The regional water utility has about 5,000 km of sewers to survey and will buy through a framework tender. With the neighbouring utilities that may call off the same contract, we should plan for 300 units a year. They need a tethered sewer pipe inspection crawler with a camera and lights, for bores of 150 to 600 mm.

Crews lower it down a manhole by rope, so it must weigh no more than 16 kg. Stowed, it must be no longer than 600 mm without the tether lead. They change it over between pipe sizes at the roadside, with two hand tools at most. The utility's own workshop must be able to exchange wheels, axles and camera as units.

The reels and control units stay. They give 100 m of 7 mm tether with six cores, 48 V and 150 W at the reel, a CAN bus and a balanced video pair. The crawler must travel at 0.15 m/s or more in every bore and pull 50 N of tether drag.

The camera should sit on the pipe's axis. It must look up to 135° away from straight ahead, at any clock position, and turn at 45°/s. Its mount must also hold 15 N of added load. The crew needs a view behind when reversing. They find the crawler from the street with their own locators, at 512 Hz and 33 kHz, through 3 m of cover.

It works in water, grit and grease. The tender asks for IP68 and a hull that holds 1 bar of dry gas. A dead crawler is hauled out by its tether with up to 2 kN, and the lowering rope can jerk with 400 N. Wheels drop off 100 mm steps. People also lean on the stowed machine, so its front end must take 400 N pressed down.

**Design reasoning**

**What the 150 mm bore leaves**

The smallest pipe sets the section of everything. Hull, stowed camera and wheels must share a 150 mm circle, so I keep the hull 60 mm high and 88 mm wide and lay the camera in front of it. A trough in the nose takes the camera's mount when it is down.

One wheel set can't serve all bores. Small 90 mm wheels lie within a 142 mm circle. For large pipes I want a wide track under a raised camera, so 140 mm wheels stand out on long hubs, 287 mm across. They need a bore above 306 mm, and I use them from about 350 mm. The middle axle always keeps its small wheels, which clear a flat floor by 25 mm and bear on steps.

**Six driven wheels from two motors**

A motor for each wheel would need six 100 mm motors, and the bay is 54 mm wide. Two motors set crosswise fail for the same reason. So two 26 mm, 40 W motors lie lengthwise side by side, one for each flank. Each drives its middle axle through a 75:1 gearhead and a 2:1 bevel pair.

The axles are 105 mm apart. One idler between 30-tooth, module 1 axle gears would be 75 mm across, more than the hull's height. Three 25-tooth idlers span the gap in a case 34 mm high, which leaves room for an O-ring around it. They cost twelve idlers, each on a needle bearing.

Pulling 50 N on 140 mm wheels takes 50 × 0.07 / 2 = 1.75 N m a side, against 3.5 rated and 6.5 peak. At peak a tooth carries 6.5 / 0.015 = 433 N. An idler feels it twice, 867 N, on a bearing rated 2.6 kN static. At 35 rpm the crawler makes 0.26 m/s on large wheels and 0.165 m/s on small ones.

The trough's floor lies only 1 mm above the front axle's centre, so through axles are out. Each wheel has a stub axle in a back-to-back pair of angular contact bearings, in a carrier that reaches into the hub. I estimate 790 N on a tyre after a 100 mm drop. On a flat floor that puts 790 × 84 / 29 = 2.3 kN on the outer bearing. It is rated 3.1 kN static. In a round pipe the wall also pushes the tyre inward, which takes off some of that moment.

**Raising the camera and keeping it level**

A single arm would tilt the camera, and a mast doesn't fold flat. A parallelogram of two front links and a rear arm, 205 mm long, does both jobs. It swings 65° and lifts 186 mm. A powered lift would need another motor and seal in the tightest section. Bore seldom changes within a run, so the crew sets the height by hand.

Carrier, camera and lamp come to about 1.75 kg. With 15 N more, the moment is 32.2 N × 0.205 m = 6.6 N m, or 6.9 with the arms. A plain clamp on one face would slip when greasy, so I stack bronze and steel leaves for ten friction faces. An M6 screw at 2 N m gives 1.7 kN, and 1.7 kN × 10 × 6.75 mm × 0.1 = 11.5 N m. Disc springs keep some drag when the screw is slackened, and a gas spring takes part of the weight.

Stowed, arm and links lie only 11 mm apart. With 400 N on the nose, 196.5 mm ahead of the arm's pivot, the links would see 400 × 196.5 / 11 = 7.1 kN. They buckle at 1.4 kN each. So a crowned bolt in the carrier bears on the trough's end, 38.5 mm below the arm. That cuts the force to 2.0 kN, about 59 MPa in the arm's bushes.

**A head that turns without end**

A cable loop would limit the roll, so the head turns on a hollow spindle with a slip ring inside. The pod pans ±135° between the fork's cheeks. The rotate drive is rated 0.3 N m. A centre of mass 10 mm off axis would need 0.86 × 9.81 × 0.01 = 0.08 N m, and the rest is for seals and slip ring. Pan has 0.15 N m, mostly for its two shaft seals. Slipping clutches protect both gearheads from knocks.

The rotate bearings are the tight spot. 400 N at the bumper's end gives 400 × 118 / 19.4 = 2.4 kN, against 2.5 kN static. The upper two M3 screws of the camera's socket take 400 × 141 / 31.5 / 2 = 0.9 kN each, 178 MPa.

**Power, cable and locating**

At 3.1 A the tether's 2.7 ohm lose 8.4 V. Converters in the hull make 24 V and 12 V from what arrives. One round 3.4 mm, eleven-core cable runs up inside the arm, so each gland seals on a single jacket. The locating coil sits in a polycarbonate block on the deck, because a metal hull would screen it.

**Making 300 a year**

Castings would still need every seal face and bearing seat machined, so the hull is milled from 6061. The bay's 8.5 mm corners let a stout cutter reach its floor. Covers, lid and links are laser-cut 304, which stands scraping. Axles are 420 stainless, hardened and ground under the seals. The wheel drive's spur gears are hobbed from 42CrMo4. Only the tyres justify moulds. The rope's bow is 3 by 7 mm. If its legs gave no help, 200 N × 39.5 mm / 10.5 mm³ would be 750 MPa, so it is 301 spring steel.

**Building and servicing**

Each side cover is built up with its three axle cartridges and gears. Motors go into the hull, then the covers close it, then boards, lid, elevator, lamp and camera follow. A wheel comes off with one screw, and the camera with one ring nut. An axle cartridge needs its cover off first.

**Check against the brief**

- **150 to 600 mm bores:** met without the lamp in 150 mm, where the highest parts lie within 144 mm. Four more small wheels ship in each crawler's box, because only the middle pair is fitted.
- **Mass:** met, against 16 kg. The design figure is 12.5 kg, and my tally of parts gives 13.7 kg; it must be weighed.
- **Length:** met, 516 of 600 mm from the stowed camera to the lowering arm.
- **Two tools:** met, with a 4 mm key for wheels and height and a 2 mm key for the lamp.
- **Exchange as units:** met.
- **Speed:** 0.165 m/s at the slowest against 0.15, if the motors hold 35 rpm under load; to be measured.
- **Pull:** met in torque. Grip needs a friction of 50 / 123 = 0.41, to be tested on greasy inverts. Six small wheels make it about 3 kg lighter, which needs about 0.54; if it slips, ballast must be added.
- **Power:** 48 × 3.1 = 149 W with both drives at their limit. That leaves almost no margin below 150 W, so it is to be measured.
- **Reels and control units:** the plug takes all six cores; CAN and video are to be tested.
- **Lights:** to be tested, above all in 150 mm, where only the pod's LEDs remain.
- **Camera on axis:** missed in 150 mm, where it sits about 23 mm high. It can be centred from about 185 mm up to 600 mm. Curing that takes a trough 23 mm deeper, which leaves 2 mm of hull above the ballast plate, too little for its front screws. It also takes more lift, or the lowered camera stays below the axis in 600 mm; will the utility accept the offset?
- **View angles and speed:** any clock position met, 135° missed. The pod turns that far, but the fork's floor blocks the lens's axis beyond about 118°. The pod must sit about 17 mm further forward. 45°/s to be tested with cold seals.
- **15 N on the mount:** met by the clamp, 11.5 against 6.9 N m.
- **View behind:** missed in 150 mm, as the rear camera comes off with the lamp. Both fit from 200 mm. The rear camera must move to the hull's tail; a smaller module beside the tether socket has to be worked out.
- **Locating at 3 m:** to be tested; I expect about 220 pT at 512 Hz. The 33 kHz field has to be worked out.
- **IP68 and 1 bar:** to be tested, at a depth and duration that the utility must name. The gas puts about 80 N on each side cover screw.
- **2 kN haul:** 500 N on each of the tail socket's four M3 screws, 99 MPa in a straight pull. The aramid's anchorage is to be tested.
- **400 N rope jerk:** 137 MPa in the pivot screws; the bow is to be pull-tested.
- **400 N on the nose:** to be tested. The rotate bearings are nearly at their rating, and the pod's move takes them past it: 400 × 135 / 19.4 = 2.8 kN. They need a larger pair. The arm's two upper pivot screws take 1.0 kN each on a 2.4 mm lever. M4 threads would see about 670 MPa unless tight shoulders carried it, and A4-70 stainless yields at 450 MPa. So these two have M5 threads: 1.0 kN × 2.4 mm / 7.5 mm³ = 320 MPa.
- **100 mm drop:** the bearings hold on paper. The wheel joint sees 790 × 54.5 mm = 43 N m, which needs 4.4 kN from its M6 screw. A loosely tightened wheel may rock, so a tightening torque must be set and drop-tested.

Other trade-offs remain. There is no brake, only gear friction and shorted motor windings. The height can't change inside the pipe. The elevator's cable bends to about 12 mm radius when stowed and needs a flex test. Nothing here is certified for explosive atmospheres. Sewer gas can ignite, so the crawler must be built and certified for the zone that the utility assigns; the cost in mass and power has to be worked out.

**Sewer gas, the view astern and the pod's move**

The model that follows has none of these three changes yet, nor the larger rotate bearings, and all of them hold up its release. The camera's height in 150 mm waits only for the utility's answer.

design.py (build123d, millimetres) builds the pieces and their assembly, and ends with product, the parts list, where each made piece names the folder of its shop programs. Its other words: bodies: what moves as one, the first standing still; joins: how the copies of a body hold; joints: a tree, each at 0 in the pose drawn; stops: copies that meet at the end of a range; loops: pins that close a linkage; couples: gears, screws, belts and cables; rolls: how it runs on the floor; order: each copy with the way it comes from, and how far; show: about six seconds of the product at work; along: threaded on before the wire is fixed; carries: the load of its use; yearly: how many are made in a year; spec: the ratings, loads, sizes and flows of such a product; drives: what moves each axis; tools: tool points with their payload; harnesses: wires and cables with their ends, holds and runs, cut to length. Part 1 of 4:

FILE: design.py
"""Tethered sewer inspection crawler: six driven wheels, hand-set elevator, pan-and-rotate camera, auxiliary lamp."""
import math
from collections import namedtuple

from build123d import *


X, Y, Z, NX, NY, NZ = (1, 0, 0), (0, 1, 0), (0, 0, 1), (-1, 0, 0), (0, -1, 0), (0, 0, -1)
SIDES = (1, -1)  # left, right; the nose points to -y

# A hole: mouth, direction, diameter, depth, "drill", "flat", "ream" or "tap", whether it breaks through, countersink diameter.
Bore = namedtuple("Bore", "at way d depth kind through sink", defaults=("drill", False, 0))
# A turned section: outside and bore as rows (diameter, z, chamfer, radius of the arc that ends here), z rising.
Turned = namedtuple("Turned", "outer inner threads", defaults=((), ()))
Thread = namedtuple("Thread", "male d pitch start end")
PITCH = {1.6: 0.35, 2: 0.4, 3: 0.5, 4: 0.7, 5: 0.8, 6: 1}
CLEAR = {1.6: 1.8, 2: 2.4, 3: 3.4, 4: 4.5, 5: 5.5, 6: 6.6}
SINK = 2.24  # ISO 10642 head, in diameters
TAP_RUN_OUT, DRILL_POINT, JOBBER_POINT = 2, 140, 118  # pitches drilled past a blind thread; degrees
REAM_RUN_OUT, REAM_BLIND_TO = 0.6, 8  # drilled past a blind reamed hole; wider blind seats are bored
CORD, GLAND_W, GLAND_H = 1.5, 2.2, 1.15  # O-ring cord and its groove
FINE_CORD, FINE_GLAND_W, FINE_GLAND_H = 1, 1.4, 0.75
SEAL_WASHER_T = 1.2  # bonded seal under each screw that passes a wall
BOND, GRIND = 0.2, 0.2  # glue line under a window; stock on a diameter that is ground
FIT, HEX_FIT, PRESS = 0.04, 0.08, 0.03  # taken off a sliding shaft and a hexagon; added to a pressed shaft
RING_PRESS = 0.01  # mean interference of a bearing's pressed ring
CAP_HEAD, BUTTON_HEAD, M3_WASHER = {1.6: 3, 2: 3.8, 3: 5.5}, {3: (5.7, 1.65), 6: (10.5, 3.3)}, (7, 3.2, 0.5)
PIN_PRESS = 0.02  # taken off the reamed hole of a pressed m6 pin
EDGE_BREAK = 0.3  # on hull and lowering arm, where a hand meets them; smaller pieces are tumbled

# Hull, about the middle of the middle axle
TYRE_D, STATION = 140, 105
AXLE_Z = TYRE_D / 2
STATIONS = (-STATION, 0, STATION)
HULL_X, HULL_Z, NOSE, TAIL = 37, 30, -139, 160
COVER_T, LID_T = 7, 3
TROUGH_W, TROUGH_FLOOR = 54, 1
BALLAST_W, BALLAST_T = 52, 6
BAY_X, BAY_FRONT, BAY_REAR, BAY_FLOOR, BAY_R = 27, -66, 146, -20, 8.5
SHELF_Z, SHELF_END = 3, -19
CASE_X, CASE_H, BEVEL_PORT = 30, 34, 33  # gear case in each flank
CASE_SEAL, BAY_SEAL = 2.5, 2.1  # from the pocket's edge to the middle of its O-ring
COVER_SCREWS = [(y, z) for y in (-133, -76, -26, 26, 76, 133) for z in (25, -25)]
COVER_DOWELS = (-132, 145)
RIM_X = 33
LID_SCREWS = [(s * x, y) for x, y in ((22, -75), (RIM_X, -18), (RIM_X, 16), (RIM_X, 50), (RIM_X, 83)) for s in SIDES]
BASE_SCREWS = [(s * RIM_X, y) for y in (112, 153) for s in SIDES]
BALLAST_SCREWS = [(s * 15, y) for y in (-120, -42, 153) for s in SIDES]
LID_FRONT, LUG_REAR, LUG_R = -85, -40, 12
DECK_Z = AXLE_Z + HULL_Z + LID_T
TAIL_Z, VALVE_AT = 6, (22, -14)

# Drive train
MODULE, AXLE_TEETH, IDLER_TEETH, GEAR_W = 1, 30, 25, 6
IDLERS = [way * MODULE * ((AXLE_TEETH + IDLER_TEETH) / 2 + k * IDLER_TEETH) for way in (-1, 1) for k in range(3)]
BEVEL_TEETH, PINION_TEETH, BEVEL_FACE = 30, 15, 5
MOTOR_D, MOTOR_L, MOTOR_X, MOTOR_PILOT, MOTOR_PCD, MOTOR_SHAFT = 26, 100, 13.5, 11, 20, 6
MOUNT_Y, MOUNT_T, PLATE_T, MOUNT_TOP, CRADLE_Y, CRADLE_T = 17, 17, 4, 15, 42, 62
MOUNT_X, MOTOR_Y = BAY_X - 0.05, MOUNT_Y + MOUNT_T + PLATE_T
PLATE_SCREWS, PLATE_DOWELS = [(0, s * 10.5) for s in SIDES], [(s * MOTOR_X, -16.5) for s in SIDES]
# Each pinion runs in a 6900 and a 6800, 11 apart: a stall's 536 N on the teeth puts 890 N on the 6900, of 1.27 kN static rating. The gearhead's shaft floats in it, and gives torque only
PINION_BEARING, SHANK_BEARING, SHANK_BEARING_Y = (10, 22, 6), (10, 19, 5), MOUNT_Y + 11.5
WALL_SCREWS = [(MOUNT_Y + MOUNT_T - 4, -12.5), (MOUNT_Y + 4, 12), (CRADLE_Y + 11, 12.8), (CRADLE_Y + CRADLE_T - 11, 12.8)]
SPACER_H, BOARD_T = 3, 1.6
GAP_PAD, GAP_PAD_FITTED = (36, 60, 1.5), 1.25  # width, length, free thickness
POWER_BOARD = (52, 20, 116)  # width, front, rear
POWER_SCREWS = [(s * 21.5, y) for y in (MOUNT_Y + MOUNT_T / 2, CRADLE_Y + CRADLE_T - 3.5) for s in SIDES]
PEG_D, INLET_PEGS = 1.7, [(s * 6.25, POWER_BOARD[2] - 3.35) for s in SIDES]  # Nano-Fit 1x6 header
CONTROL_BOARD = (51, -64, -19)
LINK_AT, FEED_AT = -4, 12  # x of the plugs that join the two boards
CONTROL_SCREWS = [(s * 20.5, y) for y in (-58.5, -24) for s in SIDES]

# Axle station: z runs outward from the side cover's face
GEAR_Z = CASE_X + 0.5 - HULL_X - COVER_T
AXLE_BEARING, IDLER_BEARING, AXLE_SEAL = (15, 32, 9), (8, 12, 8), (20, 28, 4)  # 7002 B, HK 0808 and lip seal: bore, outside, width
# Back to back, the 40 degree pair bears as if 29 apart: 790 N on a tyre (a 100 mm drop) puts 2.3 kN on the outer one, of 3.1 kN static rating
BEARING_Z = (-5.5, AXLE_BEARING[2] - 5.5)
SEAL_Z, NOSE_Z, WHEEL_SEAT, WEB_T = BEARING_Z[1] + AXLE_BEARING[2], 18, 18.5, 6
GEAR_HEX, WHEEL_HEX, GEAR_HUB, RETAINER_T, LOCK_T = 10, 14, 18.5, 3.2, 2.7
BEVEL_Z = MOTOR_X - HULL_X - COVER_T  # apex of the bevel pair
BEVEL_FRONT = 5.5
CARRIER_SCREWS_AT, CARRIER_SPIGOT, CARRIER_FLANGE, FLANGE_T = (47, 3, 90), 38, 56, 3  # the screws' circle, count and first angle
# Both tooth forces on an idler add, to 867 N in a stall: a third of the needle bearing's 2.6 kN static rating, and 150 MPa round the pin's foot in the cover
IDLER_HUB, IDLER_FOOT, IDLER_FLOAT, IDLER_SPOT = 15, (12, 4.9), 0.2, (16, 0.7)  # foot and spot faces: diameter, depth

# Wheels, in the station's frame
HUB_D, HUB_Z, TYRE_Z, TYRE_W, RIM_D, RING_D, RING_T, WHEEL_BORE, RING_PCD, LUGS = 60, 4, 69, 30, 100, 78, 6, 38, 54, 24
SMALL_D, SMALL_W, SMALL_RIM, SMALL_FLANGE, SMALL_FLANGE_T, SMALL_LUGS = 90, 14, 51, 57, 1.5, 30
PIPE_CLEAR, TYRE_STRETCH, TYRE_NIP = 142, 1.025, 1  # the small wheels lie within this circle, for DN150 pipe; rim over a tyre's free bore; squeeze under the ring

# Elevator
LINK_L, LIFT, LINK_W, LINK_T, LINK_X = 205, 65, 14, 3, 25
LINK_FOOT, ARM_OFFSET = (97, 114), (43, 11)
ARM_FOOT = (LINK_FOOT[0] + ARM_OFFSET[0], LINK_FOOT[1] + ARM_OFFSET[1])
ARM_X, ARM_Z, CHANNEL_X, ARM_WEB, ARM_FORK = 13, 10, 7.5, 3, 22
LEAF_T, LEAF_PAIRS, LEAF_PIN_D, LEAF_PIN_R = 0.5, 3, 4, 14  # the clamp's leaves on each side of the arm: bronze ones pinned to it, steel ones to the base
BASE_FRONT, BASE_REAR, BASE_T, CHEEK_X, CHEEK_R = 88, 158, 3, ARM_X + 2 * LEAF_PAIRS * LEAF_T, 9.5
CHEEK_SPAN = {1: (CHEEK_X + 0.4, CHEEK_X + 5.4), -1: (CHEEK_X, CHEEK_X + 10)}  # the clamp's sleeve takes up the play; the right cheek houses its springs
PIVOT_D, BUSH_D, BUSH_FLANGE, PIVOT_L, STRUT_PIN_L, STRUT_SPACER = 6, 8, 0.8, 4, 8, 2
PIVOT_WASHER = (12, PIVOT_D + 0.1, 0.5)
STRUT_X, STRUT_FOOT, STRUT_ON_ARM = -ARM_X - (STRUT_PIN_L + STRUT_SPACER) / 2, (119, 112), 135
CLIP_SCREW, CLIP_GROOVE, CLIP_SLOT, LOOM_D = -3, 3.5, 3.2, 3.4
# The deck clip aims the loom to the left, and the arm's lower clip takes it on the right wall: its loop lies aslant, and stays wide when the arm folds
DECK_CLIP, DECK_CLIP_TURN, CLIPS_ON_ARM = (0, 98), -45, [(-1, 55), (1, STRUT_ON_ARM)]  # the deck clip's screw and angle; wall and distance of the others
BLOCK_AT, BLOCK_W, BLOCK_L, BLOCK_H = (-13, -28), 22, 44, 16.5
BLOCK_SCREWS, GLAND_AT, DECK_PORT = [(-3.5, -18), (3.5, 18)], (-4.7, 4.9), (13, 22)
POST_D, POST_SPIGOT, POST_NIP, POST_THREAD = 5, 3.4, 0.05, 7
STRAP_T, STRAP_W, STRAP_L, STRAP_DROP = 1, 8, 19, 10
BLOCK_TOP = DECK_Z + BLOCK_H

# Camera carrier, about the front links' top pivot
HEAD_X, HEAD_FRONT, HEAD_BACK, HEAD_SHOULDER, HEAD_TOP, HEAD_BOTTOM, CAMERA_DROP = 19, -12.5, 17, 31, 20, -37, 15
EAR_R, WELL_Y, WELL_D, THROAT_X, THROAT_FLOOR, HEAD_GLAND_Z = 7.5, 3, 16, 7.5, 2, 9
SADDLE_X, SADDLE_REAR, SADDLE_LOW, SADDLE_T, SADDLE_EDGE, SADDLE_SCREWS = 23.5, 47, 6, 5.5, 1.2, [(27, 10), (-6.5, 16)]
STEM_SEAT, STEM_DEPTH, STEM_COLLAR, STEM_LEDGE, LAMP_PORT = 18, 4, 20, 2, 10
LAMP_SOCKET_T, LAMP_PLUG, PIN_STAND = 2, (13, 4), 0.5  # the lamp's contacts: disc of ring pads, block of spring pins (diameter, length), gap
PORT_CAP_D, PORT_CAP_W, PORT_CAP_T, PORT_CAP_SCREW_X = 36, 24, 2.5, 13
# Folded, links and arm lie only 11 apart. A bolt in the carrier's back, set by feeler gauge, then bears on the trough's end 38.5 below the arm, and relieves the links:
# 400 N on the nose gives 2 kN in bolt and arm, and 60 MPa in the arm's bushes
STOP_Z, STOP_GAP, STOP_BOLT, STOP_RELIEF = -27.5, 0.05, (5, 16, 4, 25), (20, 0.7)  # bolt: thread, length, head, crown radius; the relief that it swings in by: radius, depth
TROUGH_END, STOP_RELIEF_Z = TROUGH_W / 2 - STATION, LINK_FOOT[1] + STOP_Z + 3.5 - AXLE_Z

# Lowering arm
BAIL_AT, BAIL_X, BAIL_T, BAIL_H, BAIL_LEG, BAIL_TAPER, BAIL_TIP_H, BAND_Y = (-56, 118), 38, 3, 16, 270, 222, 7, 100
BAIL_EYE_R, BAIL_TAPER_END = BAIL_H / 2 + 2, BAIL_LEG - 6

# Lamp: z runs forward from the body's front face, on the axis of the rear can
LAMP_LEDS, LAMP_R, LAMP_L, BEZEL_T, CAN_D, CAN_L, LAMP_WINDOW = [(-20.5, -6), (0, 6.5), (20.5, -6)], 15.5, 34, 8, 43, 42, 23
LAMP_Y, LAMP_FOOT = -16.5, LAMP_R - LAMP_LEDS[0][1]
LAMP_POCKET_R, LAMP_POCKET, LAMP_WALL, CAN_SPIGOT, LAMP_SEAL_R = 12.3, 9, 4.5, 34, 13.9
CAN_MOUTH = (35.5, 5)  # diameter, depth: the can's O-ring, 34.7 across, passes the set screws' holes untouched
BEZEL_SCREW, LAMP_BOARD_SCREWS, LAMP_SCREW_X = (0, -13), [(-9, -11), (9, -11)], 14.5
INNER_BEZEL_SCREWS, REAR_LEDS = [(s * 12.85, 4.5) for s in SIDES], (20, 6)  # from the can's seat, so that three screws surround the seal's push; the rear camera's LED ring

# Camera: z runs forward from its rear face
CAMERA_D, CAMERA_L, NECK, ROLL = 73, 120, 21, -29
BAND_Z, BAND_END, FORK_Z, PAN_Z, TIP_Z, BAND_GROOVES = 24, 50, 59, 94, 110, 20
SLOT_X, SLOT_FLOOR, SLOT_R, POD_R, POD_X, POD_SPLIT, POD_FRONT = 19.5, 75, 6, 29.5, 19, 9, 22
LED_R, LED_ARC, LED_WINDOW_W, LENS_WINDOW, PANE_T = 14.25, 38, 8.5, 17, 2
FACE_PLATE_T, FACE_PLATE_LIP, FACE_SCREWS = 1.5, 0.8, [(s * 13.5, 0) for s in SIDES]  # it holds the pod's windows in against the gas fill
PANE_SEAT, POD_FACE = PANE_T + BOND, POD_FRONT - FACE_PLATE_T
CHEEK_SEAT, CHEEK_COVER_W, CHEEK_COVER_Z, CHEEK_BEVEL = 30.3, 29, (62.2, 105.5), (33.6, 2.2)  # the bevel round each cover's recess: x of its foot, size
CHEEK_SCREWS = [(s * 11.5, 80 + k * 12.5) for s in SIDES for k in (-1, 0, 1)]  # they draw each cover down on metal, all along its O-ring
BUMPER_SCREWS = [(23, 7), (23, -7)]
# Back to back, the 30 degree rotate pair bears as if 19.4 apart: its static rating of 2.5 kN is reached at 410 N across the bumpers' ends
ROTATE_BEARING, ROTATE_BEARING_Z, PAN_BEARING = (15, 28, 7), (4.5, 11.5), (8, 12, 2.5)  # 7902 A and MR128
FINE_MODULE, SUN_TEETH, PLANET_TEETH, PAN_TEETH = 0.5, 72, 18, 26
SUN_Z, ROTATE_Y, ROTATE_MOTOR_Z = ROTATE_BEARING_Z[1] + ROTATE_BEARING[2], FINE_MODULE * (SUN_TEETH + PLANET_TEETH) / 2, 23
PAN_IDLERS = [PAN_Z - k * FINE_MODULE * PAN_TEETH for k in (1, 2)]
PAN_MOTOR_Z = PAN_Z - 3 * FINE_MODULE * PAN_TEETH
ROTATE_MOTOR, PAN_MOTOR = (12, 43, 3, 4), (10, 44, 2, 7.5)  # diameter, length with gearhead and encoder, shaft, shaft length
CHEEK_FLOOR, PAN_GEAR_X, PAN_GEAR_W, CHEEK_POCKET_W, CHEEK_POCKET_Z, CHEEK_SEAL = 25.6, 25.9, 2.4, 15, 65.8, 1.5
# Each pan seal is an X-ring in a closed groove, squeezed 8 % on a hardened, ground land, behind a greased felt wiper
PAN_CORD, PAN_GLAND, PAN_RING_X, WIPER, WIPER_FLOOR = 1.78, (11.25, 2), 21.3, (13, 8, 1.2), POD_X - 0.5  # groove: diameter, width; wiper: outside, bore, free thickness
PAN_RANGE, PAN_STOP_R, PAN_STOP_DEPTH = 135, 3.9, 2  # a pin in the first idler meets the ends of a groove 5 degrees past the range
FORK_ROOM_D, FORK_ROOM_Z, FRAME_Z, FRAME_X, FRAME_BOSS_Z, CAMERA_BOARD_Z = 60, 61, 45, 21.4, 33, 43.5
FRAME_SCREWS, CAMERA_BOARD_SCREWS, FILL_AT = [(16, 17), (-9, -22.5)], [(-17, 17), (-17, -17), (17, -17)], (0, -27.5)
CHECK_VALVE = (2.5, 5.8)  # under the fill screw, in whose thread the gas adapter goes
POD_ROOM, POD_FLOOR, POD_BOARD_Z, POD_BOARD_T, IMAGER = (23, 41), -12, 14, 1, (12, 17)
POD_SCREWS, POD_BOARD_SCREWS = [(x, y) for x in (16, -16) for y in (5, -5)], [(8.3, -5.5), (-8.3, 5.5)]
INSERT_D, INSERT_L, SPIGOT_D, KEY_R, SOCKET_NOSE, SOCKET_L, SOCKET_SEAT, SOCKET_SQUARE = 12.5, 8, 18, 11.5, 13, 22, 24, 36  # couplings
INSERT_COLLAR, INSERT_LUG, CONTACT_PCD, CONTACT_D, CONTACT_L = (14, 1.5), (2, 6.8), 7, 1, 4  # collar: diameter, thickness; lug: diameter, radius
KEY_D, KEY_L, TETHER_KEYS, CAMERA_KEYS = 2.5, 10, (90, 240), (90, 200)  # the angles code the couplings: neither plug enters the other's socket
SOCKET_SCREWS = [(a * 13.5, b * 13.5) for a in SIDES for b in SIDES]
SLIP_RING_Z, SLIP_RING_L = 19, 13

# Tether
PLUG_L, SLEEVE_D, SLEEVE_IN, SLEEVE_RUN, SLEEVE_R, SLEEVE_RISE, SLEEVE_END, FERRULE_L, TETHER_D = 50, 12.4, 12, 65, 300, 15, 90, 55, 7

# Pin-outs, from pin 1 on: net, colour, amps
DRIVE_AMPS, HEAD_AMPS, TETHER_AMPS = 1.7, 0.1, 3.1
BUS_WIRES = [("CANH", "white", 0.05), ("CANL", "blue", 0.05)]
TETHER_WIRES = [("+48V", "red", TETHER_AMPS), ("GND", "black", TETHER_AMPS), *BUS_WIRES, ("VIDEO_P", "yellow", 0.02), ("VIDEO_N", "green", 0.02)]
FEED_WIRES = [("+12V", "red", 1.1), ("GND", "black", 1.1)]
LINK_WIRES = [("GND", "black", 0.03), ("+3V3", "orange", 0.03), *[(f"R_{net}", "grey", 0.01) for net in ("IN1", "IN2", "ENC_A", "ENC_B")],
              *TETHER_WIRES[2:], *[(f"L_{net}", "violet", 0.01) for net in ("IN1", "IN2", "ENC_A", "ENC_B")]]
FRONT_PAIR, REAR_PAIR = [("VIDEO_FRONT", "yellow", 0.02), ("RETURN_FRONT", "violet", 0.02)], [("VIDEO_REAR", "green", 0.02), ("RETURN_REAR", "pink", 0.02)]
CAMERA_WIRES = [("+12V", "red", 0.5), ("GND", "black", 0.5), *BUS_WIRES, *FRONT_PAIR]
LAMP_WIRES = [("+12V", "orange", 0.5), ("GND", "brown", 0.5), *REAR_PAIR, ("DIM", "grey", 0.01)]
LOOM_WIRES = [("+12V_CAM", *CAMERA_WIRES[0][1:]), *CAMERA_WIRES[1:], ("+12V_LAMP", *LAMP_WIRES[0][1:]), *LAMP_WIRES[1:]]
REAR_WIRES = [(net, colour, min(amps, 0.1)) for net, colour, amps in LAMP_WIRES[:4]]
IMAGER_WIRES = [("+12V", "red", 0.05), ("GND", "black", 0.05), *FRONT_PAIR, ("FOCUS", "white", 0.01)]
POD_LED_WIRES = [("+12V", "orange", 0.17), ("LED_LOW", "blue", 0.17)]
SONDE_WIRES = [("COIL", "red", 0.17), ("COIL_LOW", "black", 0.17)]


def motor_wires(name, amps):
    return [(f"{name}_OUT1", "red", amps), (f"{name}_OUT2", "black", amps), ("GND", "green", 0.02), ("+3V3", "blue", 0.02), (f"{name}_ENC_A", "yellow", 0.01), (f"{name}_ENC_B", "white", 0.01)]


def polar(r, degrees):
    return r * math.cos(math.radians(degrees)), r * math.sin(math.radians(degrees))


def ring_of(pcd, count, start=0):
    return [polar(pcd / 2, start + k * 360 / count) for k in range(count)]


def corners(rows):
    """Rows of a turned section as (radius, z, arc radius), with their chamfers worked in."""
    rows = [(row[0] / 2, row[1], *row[2:], 0, 0)[:4] for row in rows]
    out = []
    for k, (r, z, edge, arc) in enumerate(rows):
        for other in (rows[k - 1], rows[(k + 1) % len(rows)]) if edge else (None,):
            step = edge / math.dist((r, z), other[:2]) if edge else 0
            out.append((r + (other[0] - r) * step, z + (other[1] - z) * step, 0) if edge else (r, z, arc))
    return out


def outline(turned):
    """The closed half section: up the outside, down the bore."""
    inner = turned.inner or [(0, turned.outer[0][1]), (0, turned.outer[-1][1])]
    return corners([*turned.outer, *inner[::-1]])


def half_section(turned):
    points = outline(turned)
    with BuildSketch(Plane.XZ) as section:
        with BuildLine():
            for a, b in zip(points[-1:] + points, points):
                RadiusArc(a[:2], b[:2], -b[2]) if b[2] else Line(a[:2], b[:2])
        make_face()
    return section.sketch


def tube(d, bore, z0, z1, edge=0):
    return Turned([(d, z0, edge), (d, z1, edge)], [(bore, z0), (bore, z1)] if bore else ())


def gland(d, z, width=GLAND_W, depth=GLAND_H):
    """Rows of an O-ring groove in a spigot, with its middle at z."""
    root = round(2 * d) / 2 - 2 * depth
    return [(d, z - width / 2), (root, z - width / 2), (root, z + width / 2), (d, z + width / 2)]


def drill(bores, point=DRILL_POINT):
    """Cuts holes in the part that is being built. Threads stand at their major diameter."""
    cutters = []
    for b in bores:
        r, end = b.d / 2, b.depth
        rows = [(0, 0), (b.sink / 2, 0), (r, b.sink / 2 - r), (r, end)] if b.sink else [(0, 0), (r, 0), (r, end)]
        if b.kind == "tap" and not b.through:
            r, end = r - PITCH[b.d] / 2, end + TAP_RUN_OUT * PITCH[b.d]
            rows += [(r, b.depth), (r, end)]
        if b.kind == "ream" and not b.through and b.d <= REAM_BLIND_TO:
            r, end = r - (0.1 if b.d > 3.5 else 0.05), end + REAM_RUN_OUT
            rows += [(r, b.depth), (r, end)]
        pointed = b.kind in ("tap", "drill") and not b.through
        rows.append((0, end + pointed * r / math.tan(math.radians(point / 2))))
        section = Face(Wire.make_polygon([(u, 0, v) for u, v in rows]))
        cutters.append(Plane(b.at, z_dir=b.way).location * Solid.revolve(section, 360, Axis.Z))
    add(cutters, mode=Mode.SUBTRACT)


def sunk(at, way, size, depth):
    """Clearance hole for an ISO 10642 screw."""
    return Bore(at, way, CLEAR[size], depth, through=True, sink=SINK * size)


def panel(x0, x1, y0, y1, r=0, plane=Plane.XY):
    with BuildSketch(plane) as sketch:
        with Locations(((x0 + x1) / 2, (y0 + y1) / 2)):
            RectangleRounded(abs(x1 - x0), abs(y1 - y0), r) if r else Rectangle(abs(x1 - x0), abs(y1 - y0))
    return sketch.sketch


def slot(a, b, width, plane=Plane.XY):
    with BuildSketch(plane) as sketch:
        SlotCenterPoint(((a[0] + b[0]) / 2, (a[1] + b[1]) / 2), b, width)
    return sketch.sketch


def arc_slot(r, width, middle, half_angle, plane):
    with BuildSketch(plane) as sketch:
        with BuildLine(mode=Mode.PRIVATE):
            arc = CenterArc((0, 0), r, middle - half_angle, 2 * half_angle)
        SlotArc(arc, width)
    return sketch.sketch


def hexagon(flats, z, within=0):
    """A hexagon, or what lies between it and a circle."""
    with BuildSketch(Plane.XY.offset(z)) as sketch:
        if within:
            Circle(within / 2)
        RegularPolygon(flats / 2, 6, major_radius=False, mode=Mode.SUBTRACT if within else Mode.ADD)
    return sketch.sketch


def flank(module, teeth, backlash):
    """Radius and half angle of a 20 degree involute tooth at its root, the start of the flank, the pitch circle and the tip."""
    pitch = module * teeth / 2
    base, root = pitch * math.cos(math.radians(20)), pitch - 1.25 * module
    roll = lambda r: math.sqrt(max(r / base, 1) ** 2 - 1) - math.acos(min(base / r, 1))
    half = lambda r: math.degrees((math.pi * module / 2 - backlash) / (2 * pitch) + roll(pitch) - roll(r))
    return [(r, half(r)) for r in (root, max(base, root + 0.25 * module), pitch, pitch + module)]


BACKLASH = 0.08  # of the module


def tooth_gaps(module, teeth, z):
    """What the hob takes out of a blank; a tooth stands on +x."""
    side = [polar(r, 180 / teeth - half) for r, half in flank(module, teeth, BACKLASH * module)]
    with BuildSketch() as gap:
        with BuildLine():
            Polyline((side[0][0], -side[0][1]), *side[:2])
            ThreePointArc(*side[1:])
            Polyline(side[3], (side[3][0] + module, 0), (side[3][0], -side[3][1]))
            ThreePointArc(*[(u, -v) for u, v in side[1:]])
            Line(*[(u, -v) for u, v in side[:2]])
        make_face()
    return Sketch([Pos(0, 0, z) * place * gap.face() for place in PolarLocations(0, teeth, 180 / teeth).local_locations])


def turned_part(turned, bores=()):
    with BuildPart() as piece:
        revolve(half_section(turned), Axis.Z)
        if bores:
            drill(bores)
    return piece.part


# ---------------------------------------------------------------- hull

def bay(grow, z):
    return panel(-BAY_X - grow, BAY_X + grow, BAY_FRONT - grow, BAY_REAR + grow, BAY_R + grow, Plane.XY.offset(z))


def gear_case(grow, plane):
    return slot((-STATION, 0), (STATION, 0), CASE_H + 2 * grow, plane)


HULL_BORES = [
    *[Bore((s * HULL_X, y, z), (-s, 0, 0), 3, 7.2, "tap") for s in SIDES for y, z in COVER_SCREWS],
    *[Bore((s * HULL_X, y, 0), (-s, 0, 0), 3 - PIN_PRESS, 5, "ream") for s in SIDES for y in COVER_DOWELS],
    *[Bore((s * CASE_X, 0, 0), (-s, 0, 0), BEVEL_PORT, 6.5, through=True) for s in SIDES],
    *[Bore((s * CASE_X, y, 0), (-s, 0, 0), *IDLER_SPOT, "flat") for s in SIDES for y in IDLERS],
    *[sunk((s * CASE_X, y, z), (-s, 0, 0), 3, CASE_X - BAY_X) for s in SIDES for y, z in WALL_SCREWS],
    *[Bore((x, y, HULL_Z), NZ, 3, 7, "tap") for x, y in LID_SCREWS + BASE_SCREWS],
    *[Bore((x, y, SHELF_Z), NZ, 3, 6.2, "tap") for x, y in CONTROL_SCREWS],
    *[Bore((x, y, BALLAST_T - HULL_Z), Z, 4, 7.5, "tap") for x, y in BALLAST_SCREWS],
    Bore((0, TAIL, TAIL_Z), NY, SOCKET_SEAT, TAIL - BAY_REAR, "ream", True, SOCKET_SEAT + 1.6),
    *[Bore((x, TAIL, TAIL_Z + z), NY, 3, 8, "tap") for x, z in SOCKET_SCREWS],
    Bore((VALVE_AT[0], TAIL, VALVE_AT[1]), NY, 5, 7, "tap"),
    Bore((VALVE_AT[0], TAIL, VALVE_AT[1]), NY, 5 + 2 * FINE_GLAND_W, FINE_GLAND_H, "flat"),
    Bore((VALVE_AT[0], TAIL, VALVE_AT[1]), NY, 2.5, 17, through=True)]


def make_hull():
    with BuildPart() as hull:
        extrude(panel(-HULL_X, HULL_X, NOSE, TAIL), HULL_Z, both=True)
        extrude(slot((0, NOSE), (0, -STATION), TROUGH_W, Plane.XY.offset(TROUGH_FLOOR)), HULL_Z, mode=Mode.SUBTRACT)
        extrude(panel(-BALLAST_W / 2, BALLAST_W / 2, NOSE, TAIL, plane=Plane.XY.offset(-HULL_Z)), BALLAST_T, mode=Mode.SUBTRACT)
        chamfer({edge for axis in (Axis.Y, Axis.Z) for end in (0, -1) for edge in hull.edges().group_by(axis)[end]}, EDGE_BREAK)
        relief_r, relief_depth = STOP_RELIEF
        with Locations((0, TROUGH_END + relief_depth - relief_r, HULL_Z)):
            Cylinder(relief_r, 2 * (HULL_Z - STOP_RELIEF_Z), mode=Mode.SUBTRACT)
            Cone(relief_r, relief_r + 2 * EDGE_BREAK, 2 * EDGE_BREAK, mode=Mode.SUBTRACT)
        extrude(bay(0, SHELF_Z), HULL_Z, mode=Mode.SUBTRACT)
        extrude(panel(-BAY_X, BAY_X, SHELF_END, BAY_REAR, BAY_R, Plane.XY.offset(BAY_FLOOR)), HULL_Z, mode=Mode.SUBTRACT)
        extrude(bay(BAY_SEAL + GLAND_W / 2, HULL_Z) - bay(BAY_SEAL - GLAND_W / 2, HULL_Z), -GLAND_H, mode=Mode.SUBTRACT)
        for s in SIDES:
            side = Plane((s * HULL_X, 0, 0), Y, (s, 0, 0))
            extrude(gear_case(0, side), CASE_X - HULL_X, mode=Mode.SUBTRACT)
            extrude(gear_case(CASE_SEAL + GLAND_W / 2, side) - gear_case(CASE_SEAL - GLAND_W / 2, side), -GLAND_H, mode=Mode.SUBTRACT)
        drill(HULL_BORES)
    return hull.part


COVER_EDGE, COVER_NOSE_EDGE, COVER_CBORE = 1.2, 2.5, 3.3
COVER_BORES = [
    *[Bore((y, z, 0), NZ, CLEAR[3], COVER_T, through=True) for y, z in COVER_SCREWS],
    *[Bore((y, z, 0), NZ, 6, COVER_CBORE, "flat") for y, z in COVER_SCREWS],
    *[Bore((y, 0, 0), NZ, 25, COVER_T, through=True) for y in STATIONS],
    *[Bore((y, 0, 0), NZ, CARRIER_SPIGOT, 0.1 - BEARING_Z[0], "ream", sink=CARRIER_SPIGOT + 1) for y in STATIONS],
    *[Bore((y + u, v, 0), NZ, 3, 4, "tap") for y in STATIONS for u, v in ring_of(*CARRIER_SCREWS_AT)],
    *[Bore((y, 0, -COVER_T), Z, *IDLER_SPOT, "flat") for y in IDLERS],
    *[Bore((y, 0, IDLER_SPOT[1] - COVER_T), Z, *IDLER_FOOT, "ream") for y in IDLERS],
    *[Bore((y, 0, -COVER_T), Z, 3.05, 4, "ream", sink=3.8) for y in COVER_DOWELS]]


def make_side_cover():
    with BuildPart() as cover:
        extrude(panel(NOSE, TAIL, -HULL_Z, HULL_Z), -COVER_T)
        chamfer(cover.edges().group_by(Axis.Z)[-1], COVER_EDGE)
        with BuildSketch(Plane.XZ):
            Polygon((NOSE, 0), (NOSE, -COVER_NOSE_EDGE), (NOSE + COVER_NOSE_EDGE, 0), align=None)
        extrude(amount=HULL_Z, both=True, mode=Mode.SUBTRACT)
        drill(COVER_BORES)
    return cover.part


LUG_PIVOT = (BAIL_AT[0], BAIL_AT[1] - AXLE_Z - HULL_Z)
LID_BORES = [Bore((s * HULL_X, *LUG_PIVOT), (-s, 0, 0), 4, LID_T, "tap", True) for s in SIDES]


def lid_plate():
    with BuildSketch() as plate:
        add(panel(-HULL_X, HULL_X, LID_FRONT, TAIL))
        with Locations((0, -STATION)):
            Circle(TROUGH_W / 2 + 1.2, mode=Mode.SUBTRACT)
        for s in SIDES:
            add(panel(s * (HULL_X - 2 * LID_T), s * HULL_X, LID_FRONT, LUG_REAR), mode=Mode.SUBTRACT)
            add(panel(s * (HULL_X - 2 * LID_T - 0.5), s * HULL_X, LUG_REAR, LUG_REAR + LID_T), mode=Mode.SUBTRACT)
        with Locations(*LID_SCREWS, *BASE_SCREWS):
            Circle(CLEAR[3] / 2, mode=Mode.SUBTRACT)
        with Locations(BLOCK_AT):
            RectangleRounded(*DECK_PORT, 2, mode=Mode.SUBTRACT)
            with Locations(*BLOCK_SCREWS):
                Circle(POST_SPIGOT / 2 + 0.1, mode=Mode.SUBTRACT)
    return plate.sketch


def tangent(point, centre, r, way):
    """Where a line from the point touches the circle."""
    reach = math.degrees(math.atan2(point[1] - centre[1], point[0] - centre[0]) + way * math.acos(r / math.dist(point, centre)))
    return tuple(c + p for c, p in zip(centre, polar(r, reach)))


def lid_lug(plane=Plane.XY):
    front, rear = (LID_FRONT, 2 * LID_T), (LUG_REAR, 2 * LID_T)
    a, b = tangent(front, LUG_PIVOT, LUG_R, -1), tangent(rear, LUG_PIVOT, LUG_R, 1)
    with BuildSketch(plane) as lug:
        with BuildLine():
            Polyline(a, front, rear, b)
            RadiusArc(b, a, -LUG_R)
        make_face()
    return lug.sketch


def make_deck_lid():
    with BuildPart() as lid:
        extrude(lid_plate(), LID_T)
        for s in SIDES:
            root = s * (HULL_X - 2 * LID_T)
            revolve(panel(LID_FRONT, LUG_REAR, 0, LID_T, plane=Plane.YZ.offset(root)), Axis((root, 0, 2 * LID_T), (0, -s, 0)), 90)
            extrude(lid_lug(Plane.YZ.offset(s * HULL_X)), LID_T, dir=(-s, 0, 0))
        drill(LID_BORES)
    return lid.part


BALLAST_LEAD = 3
BALLAST_BORES = [sunk((x, y, 0), Z, 4, BALLAST_T) for x, y in BALLAST_SCREWS]


def ballast_blank():
    return panel(0.3 - BALLAST_W / 2, BALLAST_W / 2 - 0.3, NOSE + 1, TAIL)


def make_ballast_plate():
    with BuildPart() as plate:
        extrude(ballast_blank(), BALLAST_T)
        chamfer(plate.edges().group_by(Axis.Z)[0].sort_by(Axis.Y)[0], BALLAST_LEAD)
        drill(BALLAST_BORES)
    return plate.part


MOTOR_SCREWS = [(s * MOTOR_X, z) for s in SIDES for z in (MOTOR_PCD / 2, -MOTOR_PCD / 2)]
PLATE_BORES = [*[Bore((s * MOTOR_X, 0, 0), Y, MOTOR_PILOT, PLATE_T, "ream", True) for s in SIDES], *[sunk((x, 0, z), Y, 3, PLATE_T) for x, z in MOTOR_SCREWS],
               *[Bore((x, 0, z), Y, CLEAR[3], PLATE_T, through=True) for x, z in PLATE_SCREWS], *[Bore((x, 0, z), Y, 3.02, PLATE_T, "ream", True, 3.6) for x, z in PLATE_DOWELS]]
MOUNT_BORES = [*[Bore((s * MOTOR_X, 0, 0), Y, PINION_BEARING[1] - RING_PRESS, PINION_BEARING[2], "ream", sink=PINION_BEARING[1] + 0.6) for s in SIDES],
               *[Bore((s * MOTOR_X, PINION_BEARING[2], 0), Y, SHANK_BEARING[1] - RING_PRESS, MOUNT_T - PINION_BEARING[2], "ream", True) for s in SIDES],
               *[Bore((x, MOUNT_T, z), NY, 3, 7, "tap") for x, z in PLATE_SCREWS], *[Bore((x, 0, z), Y, 3 - PIN_PRESS, MOUNT_T, "ream", True) for x, z in PLATE_DOWELS],
               *[Bore((s * MOUNT_X, y - MOUNT_Y, z), (-s, 0, 0), 3, 6, "tap") for s in SIDES for y, z in WALL_SCREWS[:2]],
               *[Bore((x, y - MOUNT_Y, MOUNT_TOP), NZ, 3, 6.2, "tap") for x, y in POWER_SCREWS[:2]]]


def bulkhead(thickness, bores):
    with BuildPart() as wall:
        extrude(panel(-MOUNT_X, MOUNT_X, BAY_FLOOR, MOUNT_TOP, 1, Plane.XZ), -thickness)
        drill(bores)
    return wall.part


def make_motor_mount():
    return bulkhead(MOUNT_T, MOUNT_BORES)


def make_motor_plate():
    return bulkhead(PLATE_T, PLATE_BORES)


CRADLE_LOW, CRADLE_TOP, CRADLE_R = 7, MOUNT_TOP + SPACER_H, MOTOR_D / 2 + 0.05
CRADLE_DECK = CRADLE_TOP - GAP_PAD_FITTED
CRADLE_LANDS = [(x, y - CRADLE_Y) for x, y in POWER_SCREWS[2:]]
CRADLE_BORES = [*[Bore((s * MOUNT_X, y - CRADLE_Y, z), (-s, 0, 0), 3, 5.8, "tap") for s in SIDES for y, z in WALL_SCREWS[2:]],
                *[Bore((*p, CRADLE_TOP), NZ, 3, 9, "tap", True) for p in CRADLE_LANDS]]


def make_motor_cradle():
    """Steadies the motors, and leads the power board's 11 W from the gap pad to both hull walls, about 0.5 K/W with paste on its flanks."""
    with BuildPart() as cradle:
        with BuildSketch(Plane.XZ):
            add(panel(-MOUNT_X, MOUNT_X, CRADLE_LOW, CRADLE_DECK))
            with Locations((MOTOR_X, 0), (-MOTOR_X, 0)):
                Circle(CRADLE_R, mode=Mode.SUBTRACT)
        extrude(amount=-CRADLE_T)
        with BuildSketch(Plane.XY.offset(CRADLE_DECK)):
            with Locations(*CRADLE_LANDS):
                Circle(3)
        extrude(amount=GAP_PAD_FITTED)
        drill(CRADLE_BORES)
    return cradle.part


# ---------------------------------------------------------------- axles and gears

CARRIER_RING_Z = -2.8
CARRIER_LIP = AXLE_SEAL[0] + 0.6
BEARING_CARRIER = Turned(
    [(CARRIER_SPIGOT - FIT, BEARING_Z[0] + 0.2, 0.4), *gland(CARRIER_SPIGOT - FIT, CARRIER_RING_Z), (CARRIER_SPIGOT - FIT, 0), (CARRIER_FLANGE, 0), (CARRIER_FLANGE, FLANGE_T, 0.4),
     (CARRIER_SPIGOT, FLANGE_T), (CARRIER_SPIGOT, NOSE_Z, 1)],
    [(AXLE_BEARING[1] - RING_PRESS, BEARING_Z[0] + 0.2, 0.4), (AXLE_BEARING[1] - RING_PRESS, SEAL_Z), (AXLE_SEAL[1], SEAL_Z), (AXLE_SEAL[1], NOSE_Z - 1), (CARRIER_LIP, NOSE_Z - 1),
     (CARRIER_LIP, NOSE_Z)])
CARRIER_BORES = [sunk((x, y, FLANGE_T), NZ, 3, FLANGE_T) for x, y in ring_of(*CARRIER_SCREWS_AT)]
GEAR_FLOOR, GEAR_HEX_END = GEAR_Z + RETAINER_T, BEARING_Z[0] + 0.3
STUB_END, DRIVE_END, AXLE_TIP = GEAR_FLOOR + 0.4, BEVEL_Z + BEVEL_FRONT + 0.4, WHEEL_SEAT + WEB_T - 0.4


def make_bearing_carrier():
    return turned_part(BEARING_CARRIER, CARRIER_BORES)


def axle_section(end, stock=0):
    """Bearing seat and seal land are ground; the tip's chamfer runs out under the wheel hexagon's flats and leads the hub on."""
    seat, land = AXLE_BEARING[0] + stock, AXLE_SEAL[0] + stock
    return Turned([(11.2, end, 0.5), (11.2, GEAR_HEX_END), (seat, GEAR_HEX_END, 0.4), (seat, SEAL_Z), (land, SEAL_Z, 0.6), (land, WHEEL_SEAT, 0.3), (15.6, WHEEL_SEAT), (15.6, AXLE_TIP, 1.6)])


def axle_bores(end):
    return [Bore((0, 0, end), Z, 5, 10, "tap"), Bore((0, 0, AXLE_TIP), NZ, 6, 10.5, "tap", sink=8.5)]


def axle(end):
    with BuildPart() as shaft:
        revolve(half_section(axle_section(end)), Axis.Z)
        extrude(hexagon(GEAR_HEX - HEX_FIT, end, CARRIER_SPIGOT), GEAR_HEX_END - end, mode=Mode.SUBTRACT)
        extrude(hexagon(WHEEL_HEX - HEX_FIT, WHEEL_SEAT, CARRIER_SPIGOT), WEB_T, mode=Mode.SUBTRACT)
        drill(axle_bores(end))
    return shaft.part


def make_stub_axle():
    return axle(STUB_END)


def make_drive_axle():
    return axle(DRIVE_END)


def sunk_washer(d, t, size, bore):
    return Turned([(d, 0, 0.2), (d, t, t / 5)], [(bore, 0), (bore, t, (SINK * size - bore) / 2)])


GEAR_RETAINER, WHEEL_LOCK = sunk_washer(15, RETAINER_T, 5, CLEAR[5]), sunk_washer(22, LOCK_T, 6, 8.5)


def make_gear_retainer():
    return turned_part(GEAR_RETAINER)


def make_wheel_lock():
    return turned_part(WHEEL_LOCK)


AXLE_GEAR = Turned([(MODULE * (AXLE_TEETH + 2), GEAR_Z), (MODULE * (AXLE_TEETH + 2), GEAR_Z + GEAR_W), (GEAR_HUB, GEAR_Z + GEAR_W, 0.6), (GEAR_HUB, BEARING_Z[0])],
                   [(16.5, GEAR_Z), (16.5, GEAR_FLOOR, 0.6), (GEAR_HEX - 0.2, GEAR_FLOOR), (GEAR_HEX - 0.2, BEARING_Z[0])])
IDLER_SEAT, IDLER_STAND = IDLER_BEARING[1] - RING_PRESS, (IDLER_BEARING[2] - GEAR_W) / 2
IDLER_ENDS = (-IDLER_STAND, GEAR_W + IDLER_STAND)
IDLER_SHOULDER = IDLER_ENDS[1] + IDLER_FLOAT
IDLER_PIN = [(IDLER_BEARING[0], IDLER_ENDS[0], IDLER_SHOULDER), (IDLER_FOOT[0] + PIN_PRESS, IDLER_SHOULDER, IDLER_SHOULDER + IDLER_FOOT[1])]  # race and foot: diameter, from, to


def idler_section(seat=IDLER_SEAT):
    tip, (low, high) = MODULE * (IDLER_TEETH + 2), IDLER_ENDS
    return Turned([(IDLER_HUB, low), (IDLER_HUB, 0), (tip, 0), (tip, GEAR_W), (IDLER_HUB, GEAR_W), (IDLER_HUB, high)], [(seat, low), (seat, high, 0.3)])


def idler_pin_section(stock=0):
    """The bore vents the blind seat as the pin is pressed in."""
    (race, tip, shoulder), (foot, _, end) = IDLER_PIN
    return Turned([(race + stock, tip, 0.5), (race + stock, shoulder), (foot + stock, shoulder), (foot + stock, end, 0.3)], [(3, tip), (3, end)])


def make_idler_pin():
    return turned_part(idler_pin_section())


def spur(blank, module, teeth, bore=None):
    low, high = blank.outer[0][1], blank.outer[-1][1]
    with BuildPart() as wheel:
        revolve(half_section(blank), Axis.Z)
        extrude(tooth_gaps(module, teeth, low), high - low, dir=Z, mode=Mode.SUBTRACT)
        if bore:
            extrude(bore, high - low, mode=Mode.SUBTRACT)
    return wheel.part


def gear_bore(z):
    """Round corners, so that the quench starts no crack."""
    with BuildSketch(Plane.XY.offset(z)) as sketch:
        RegularPolygon(GEAR_HEX / 2, 6, major_radius=False)
        fillet(sketch.vertices(), 0.6)
    return sketch.sketch


def make_axle_gear():
    return spur(AXLE_GEAR, MODULE, AXLE_TEETH, gear_bore(GEAR_Z))


def make_idler_gear():
    return spur(idler_section(), MODULE, IDLER_TEETH)


# ---------------------------------------------------------------- wheels

RING_Z = TYRE_Z + TYRE_W + 0.5 - RING_T
RIM = [(RIM_D, TYRE_Z), (RIM_D, TYRE_Z + 8), (70, RING_Z - 3), (70, RING_Z)]  # the tyre's seat
HUB_PILOT = CARRIER_SPIGOT + 1  # over the carrier's nose it guides the wheel on, and is a labyrinth before the seal
HUB_BORE = [(HUB_PILOT, HUB_Z, 1), (HUB_PILOT, WHEEL_SEAT), (WHEEL_HEX - 0.2, WHEEL_SEAT, 0.8), (WHEEL_HEX - 0.2, WHEEL_SEAT + WEB_T)]
WIDE_HUB = Turned([(HUB_D, HUB_Z, 1.5), (HUB_D, TYRE_Z - 3), (HUB_D + 6, TYRE_Z, 0, -3), *RIM],
                  [*HUB_BORE, (WHEEL_BORE, WHEEL_SEAT + WEB_T), (WHEEL_BORE, RING_Z)])
RING_CBORE = 3.2
HUB_BORES = [Bore((x, y, RING_Z), NZ, 3, 8, "tap") for x, y in ring_of(RING_PCD, 3, 180)]
TYRE_RING = Turned([(RING_D, 0), (RING_D, RING_T, 0.5)], [(WHEEL_BORE, 0), (WHEEL_BORE, RING_T, 0.8)])
RING_BORES = [Bore((*b.at[:2], RING_T), NZ, *size) for b in HUB_BORES for size in ((CLEAR[3], RING_T, "drill", True), (6.5, RING_CBORE, "flat"))]

SMALL_Z = HUB_Z + SMALL_FLANGE_T
SMALL_HUB = Turned([(SMALL_FLANGE, HUB_Z, 0.4), *gland(SMALL_FLANGE, SMALL_Z + SMALL_W / 2, SMALL_W, (SMALL_FLANGE - SMALL_RIM) / 2), (SMALL_FLANGE, SMALL_Z + SMALL_W + SMALL_FLANGE_T),
                    (36, WHEEL_SEAT + WEB_T)], HUB_BORE)


def hub(section, bores=()):
    with BuildPart() as piece:
        revolve(half_section(section), Axis.Z)
        extrude(hexagon(WHEEL_HEX, WHEEL_SEAT), WEB_T, mode=Mode.SUBTRACT)
        if bores:
            drill(bores)
    return piece.part


def make_wide_hub():
    return hub(WIDE_HUB, HUB_BORES)


def make_small_hub():
    return hub(SMALL_HUB)


def make_tyre_ring():
    return turned_part(TYRE_RING, RING_BORES)


BEAD_Z = RING_Z + TYRE_NIP - TYRE_Z  # both tyres are drawn as moulded, before they are stretched on
TYRE_BORE = [*[(d / TYRE_STRETCH, z - TYRE_Z) for d, z in RIM[:-1]], (RIM[-1][0] / TYRE_STRETCH, BEAD_Z), (RING_D + 0.6, BEAD_Z), (RING_D + 0.6, TYRE_W)]
LUG = [(50, 1.1), (62, 1.6), (67.5, 3), (69, 5), (71, 5.5)]  # radius, half width
RIB = [(50, 1.1), (63, 1.3), (67, 0.9)]


def make_tyre():
    crown = Turned([(TYRE_D, 0), (TYRE_D, 8), (108, TYRE_W, 0, 26)], TYRE_BORE)
    carcass = Turned([(TYRE_D - 9, 0), (TYRE_D - 9, 7), (102, TYRE_W - 2, 0, 26), (102, TYRE_W)], TYRE_BORE)
    with BuildPart() as tyre:
        with BuildSketch():
            for shape, start in ((LUG, 0), (RIB, 180 / LUGS)):
                with PolarLocations(0, LUGS, start):
                    Polygon(*[(r, -w) for r, w in shape], *shape[::-1], align=None)
        extrude(amount=TYRE_W)
        revolve(half_section(crown), Axis.Z, mode=Mode.INTERSECT)
        revolve(half_section(carcass), Axis.Z)
    return tyre.part


SMALL_BORE = [(SMALL_RIM / TYRE_STRETCH, 0), (SMALL_RIM / TYRE_STRETCH, SMALL_W)]


def small_section(d, circle):
    """A tread whose shoulder follows a circle about the crawler's middle."""
    inside, r = HULL_X + COVER_T + SMALL_Z, circle / 2
    return Turned([(d, 0), (d, math.sqrt(r ** 2 - d ** 2 / 4) - inside), (2 * math.sqrt(r ** 2 - (inside + SMALL_W) ** 2), SMALL_W, 0, r)], SMALL_BORE)


def make_small_tyre():
    with BuildPart() as tyre:
        with BuildSketch():
            with PolarLocations(SMALL_D / 2 - 9, SMALL_LUGS):
                Rectangle(20, 4)
        extrude(amount=SMALL_W)
        revolve(half_section(small_section(SMALL_D, PIPE_CLEAR)), Axis.Z, mode=Mode.INTERSECT)
        revolve(half_section(small_section(SMALL_D - 5, PIPE_CLEAR - 3)), Axis.Z)
    return tyre.part


# ---------------------------------------------------------------- elevator

BASE_LUG_X, BASE_LUG_T = LINK_X + PIVOT_L, 6
FOOT, HEEL, EYE = ((y - ARM_FOOT[0], z - DECK_Z) for y, z in (LINK_FOOT, ARM_FOOT, STRUT_FOOT))  # on the base, from under the arm's pivot
CLAMP_D, CLAMP_HEAD, CLAMP_HEAD_R, CLAMP_PILOT, STRUT_POST_TOP = 10, 12.5, 3.2, 3, EYE[1] + 4.5
CLAMP_SPRINGS, CLAMP_NUT_T, SPRING_WELL = 8, 6, CHEEK_SPAN[-1][1] - CHEEK_X - CLAMP_PILOT
CLAMP_SPRING = (14, 7.2, 0.8, SPRING_WELL / CLAMP_SPRINGS)  # outside, bore, thickness, and height as pressed from 1.1 when the nut seats on the cheek
BASE_BORES = [*[Bore((x, y - ARM_FOOT[0], BASE_T), NZ, CLEAR[3], BASE_T, through=True) for x, y in BASE_SCREWS],
              sunk((DECK_CLIP[0], DECK_CLIP[1] - ARM_FOOT[0], 0), Z, 3, BASE_T),
              *[Bore((s * (BASE_LUG_X + BASE_LUG_T), *FOOT), (-s, 0, 0), 4, BASE_LUG_T, "tap", True) for s in SIDES],
              Bore((-ARM_X, *EYE), X, 4, BASE_LUG_T, "tap", True),
              Bore((-CHEEK_X, *HEEL), NX, CLAMP_D, CLAMP_PILOT, "ream", True),
              Bore((-CHEEK_SPAN[-1][1], *HEEL), X, CLAMP_SPRING[0] + 0.3, SPRING_WELL, "flat"),
              *[Bore((s * outer, HEEL[0], HEEL[1] - LEAF_PIN_R), (-s, 0, 0), LEAF_PIN_D - PIN_PRESS, outer - inner, "ream", True) for s, (inner, outer) in CHEEK_SPAN.items()]]


def post(at, r, x):
    """An upright with a round top about its pivot."""
    with BuildSketch(Plane.YZ.offset(x)) as sketch:
        add(panel(at[0] - r, at[0] + r, 0, at[1]))
        with Locations(at):
            Circle(r)
    return sketch.sketch


def clamp_key(plane, play=0):
    """The square of the clamp sleeve's head, which slides in the left cheek and can't turn."""
    half = (CLAMP_HEAD - play) / 2
    return panel(-half, half, -half, half, CLAMP_HEAD_R, plane)


def make_elevator_base():
    with BuildPart() as base:
        extrude(panel(-HULL_X, HULL_X, BASE_FRONT - ARM_FOOT[0], BASE_REAR - ARM_FOOT[0], 2), BASE_T)
        for s, (inner, outer) in CHEEK_SPAN.items():
            extrude(post(FOOT, LINK_W / 2, s * BASE_LUG_X), s * BASE_LUG_T)
            extrude(post(HEEL, CHEEK_R, s * inner), s * (outer - inner))
        extrude(panel(-ARM_X, BASE_LUG_T - ARM_X, EYE[0] - 5, EYE[0] + 4), STRUT_POST_TOP)
        extrude(clamp_key(Plane((0, *HEEL), Y, X)), CHEEK_SPAN[1][1], mode=Mode.SUBTRACT)
        drill(BASE_BORES)
    return base.part


LINK_BORES = [Bore((x, 0, LINK_T), NZ, BUSH_D, LINK_T, "ream", True) for x in (0, LINK_L)]


def make_front_link():
    with BuildPart() as link:
        extrude(slot((0, 0), (LINK_L, 0), LINK_W), LINK_T)
        drill(LINK_BORES)
    return link.part


ARM_BORES = [Bore((ARM_X, 0, 0), NX, CLAMP_D, 2 * ARM_X, "ream", True, CLAMP_D + 0.8), Bore((ARM_X, -LEAF_PIN_R, 0), NX, LEAF_PIN_D - PIN_PRESS, 2 * ARM_X, "ream", True),
             *[Bore((s * ARM_X, -LINK_L, 0), (-s, 0, 0), 5, ARM_X - CHANNEL_X, "tap", True) for s in SIDES],
             Bore((-ARM_X, -STRUT_ON_ARM, 0), X, 4, ARM_X - CHANNEL_X, "tap", True),
             *[sunk((s * ARM_X, -y, CLIP_SCREW), (-s, 0, 0), 3, ARM_X - CHANNEL_X) for s, y in CLIPS_ON_ARM]]
ARM_REST, CHANNEL_START = BLOCK_TOP + STRAP_T + BUTTON_HEAD[3][1] - ARM_FOOT[1], -9


def arm_relief(plane=Plane.XY):
    return panel(STRUT_ON_ARM + 4, LINK_L - 9, ARM_REST - 20, ARM_REST, 5.5, plane)


def make_rear_arm():
    """Drawn folded. The heel meets the base at full lift; folded, the right wall lies on the deck block's rear screw, over its steel post."""
    heel = lambda z: ((HEEL[1] - BASE_T + z * math.cos(math.radians(LIFT))) / math.sin(math.radians(LIFT)), z)
    with BuildPart() as arm:
        with BuildSketch(Plane.YZ):
            Polygon((-LINK_L, -EAR_R), (12 - LINK_L, -ARM_Z), (-34, -ARM_Z), (-26, -8), heel(-8), heel(6), (4, ARM_Z), (12 - LINK_L, ARM_Z), (-LINK_L, EAR_R), align=None)
            with Locations((-LINK_L, 0)):
                Circle(EAR_R)
        extrude(amount=ARM_X, both=True)
        extrude(panel(-CHANNEL_X, CHANNEL_X, -LINK_L - 20, CHANNEL_START, 5.5, Plane.XY.offset(ARM_Z - ARM_WEB)), -2 * ARM_Z, mode=Mode.SUBTRACT)
        extrude(panel(-CHANNEL_X, CHANNEL_X, -LINK_L - 20, ARM_FORK - LINK_L, 5.5), ARM_Z, mode=Mode.SUBTRACT)
        extrude(arm_relief(Plane((-ARM_X, 0, 0), NY, NX)), -ARM_X, mode=Mode.SUBTRACT)
        drill(ARM_BORES)
    return arm.part


CLAMP_ENDS = (0.8 - CHEEK_X - CLAMP_PILOT, CHEEK_SPAN[1][1] + 0.6)  # the sleeve's tip stays short of the pilot's end
CLAMP_SLEEVE = Turned([(CLAMP_D - FIT, CLAMP_ENDS[0], 0.3), (CLAMP_D - FIT, CHEEK_X), (15.2, CHEEK_X), (15.2, CLAMP_ENDS[1])], [(6.3, CLAMP_ENDS[0]), (6.3, CLAMP_ENDS[1])])
LEAF_BORES = [Bore((x, 0, LEAF_T), NZ, d, LEAF_T, "ream", True) for x, d in ((0, CLAMP_D), (LEAF_PIN_R, LEAF_PIN_D + 0.05))]
CLAMP_NUT_BORES = [Bore((0, 0, CLAMP_NUT_T), NZ, 6, CLAMP_NUT_T, "tap", True), Bore((LEAF_PIN_R, 0, CLAMP_NUT_T), NZ, LEAF_PIN_D + 0.3, CLAMP_NUT_T, through=True)]


def make_clamp_sleeve():
    with BuildPart() as sleeve:
        revolve(half_section(CLAMP_SLEEVE), Axis.Z)
        extrude(clamp_key(Plane.XY, HEX_FIT), CLAMP_ENDS[1], both=True, mode=Mode.INTERSECT)
    return sleeve.part


def leaf_outline():
    with BuildSketch() as sketch:
        Circle(CHEEK_R)
        add(slot((0, 0), (LEAF_PIN_R, 0), 2 * LEAF_PIN_D))
        fillet(sketch.vertices().filter_by_position(Axis.X, 0, CHEEK_R), 3)
    return sketch.sketch


def leaf(thickness, bores):
    with BuildPart() as plate:
        extrude(leaf_outline(), thickness)
        drill(bores)
    return plate.part


def make_friction_washer():
    return leaf(LEAF_T, LEAF_BORES)


def make_clamp_plate():
    return leaf(LEAF_T, LEAF_BORES)


def make_clamp_nut():
    return leaf(CLAMP_NUT_T, CLAMP_NUT_BORES)


HEAD_BOSS, EAR_X = LINK_X + LINK_T - PIVOT_L, ARM_X + PIVOT_L - 0.1
PORT_DEPTH, GLAND_THREAD = STEM_DEPTH + PIN_STAND + LAMP_SOCKET_T, 6
HEAD_BORES = [*[Bore((s * HEAD_BOSS, 0, 0), (-s, 0, 0), 4, 7, "tap") for s in SIDES],
              *[Bore((s * EAR_X, *ARM_OFFSET), (-s, 0, 0), BUSH_D, LINK_T, "ream", True) for s in SIDES],
              *[Bore((s * HEAD_X, *p), (-s, 0, 0), 3, 7.5, "tap") for s in SIDES for p in SADDLE_SCREWS],
              Bore((0, WELL_Y, HEAD_TOP), NZ, WELL_D, HEAD_TOP + CAMERA_DROP + 8, "flat"),
              Bore((0, WELL_Y, HEAD_TOP), NZ, STEM_SEAT, PORT_DEPTH, "ream", sink=STEM_SEAT + 1),
              Bore((0, WELL_Y, HEAD_BOTTOM), Z, STEM_SEAT, STEM_DEPTH + 0.5, "ream", sink=STEM_SEAT + 1),  # the port's cap is parked here while the lamp is on
              *[Bore((s * PORT_CAP_SCREW_X, WELL_Y, z), way, 3, 6.5, "tap") for s in SIDES for z, way in ((HEAD_TOP, NZ), (HEAD_BOTTOM, Z))],
              Bore((0, HEAD_FRONT, -CAMERA_DROP), Y, SOCKET_SEAT, SOCKET_L - SOCKET_NOSE + 0.5, "ream", sink=SOCKET_SEAT + 1.6),
              Bore((0, HEAD_FRONT, -CAMERA_DROP), Y, 13, WELL_Y - HEAD_FRONT, "flat"),
              *[Bore((x, HEAD_FRONT, z - CAMERA_DROP), Y, 3, 6.2, "tap") for x, z in SOCKET_SCREWS],
              Bore((0, HEAD_BACK, STOP_Z), NY, STOP_BOLT[0], 9, "tap"),
              Bore((0, HEAD_BACK, HEAD_GLAND_Z), NY, 6, GLAND_THREAD + 1, "tap", True)]
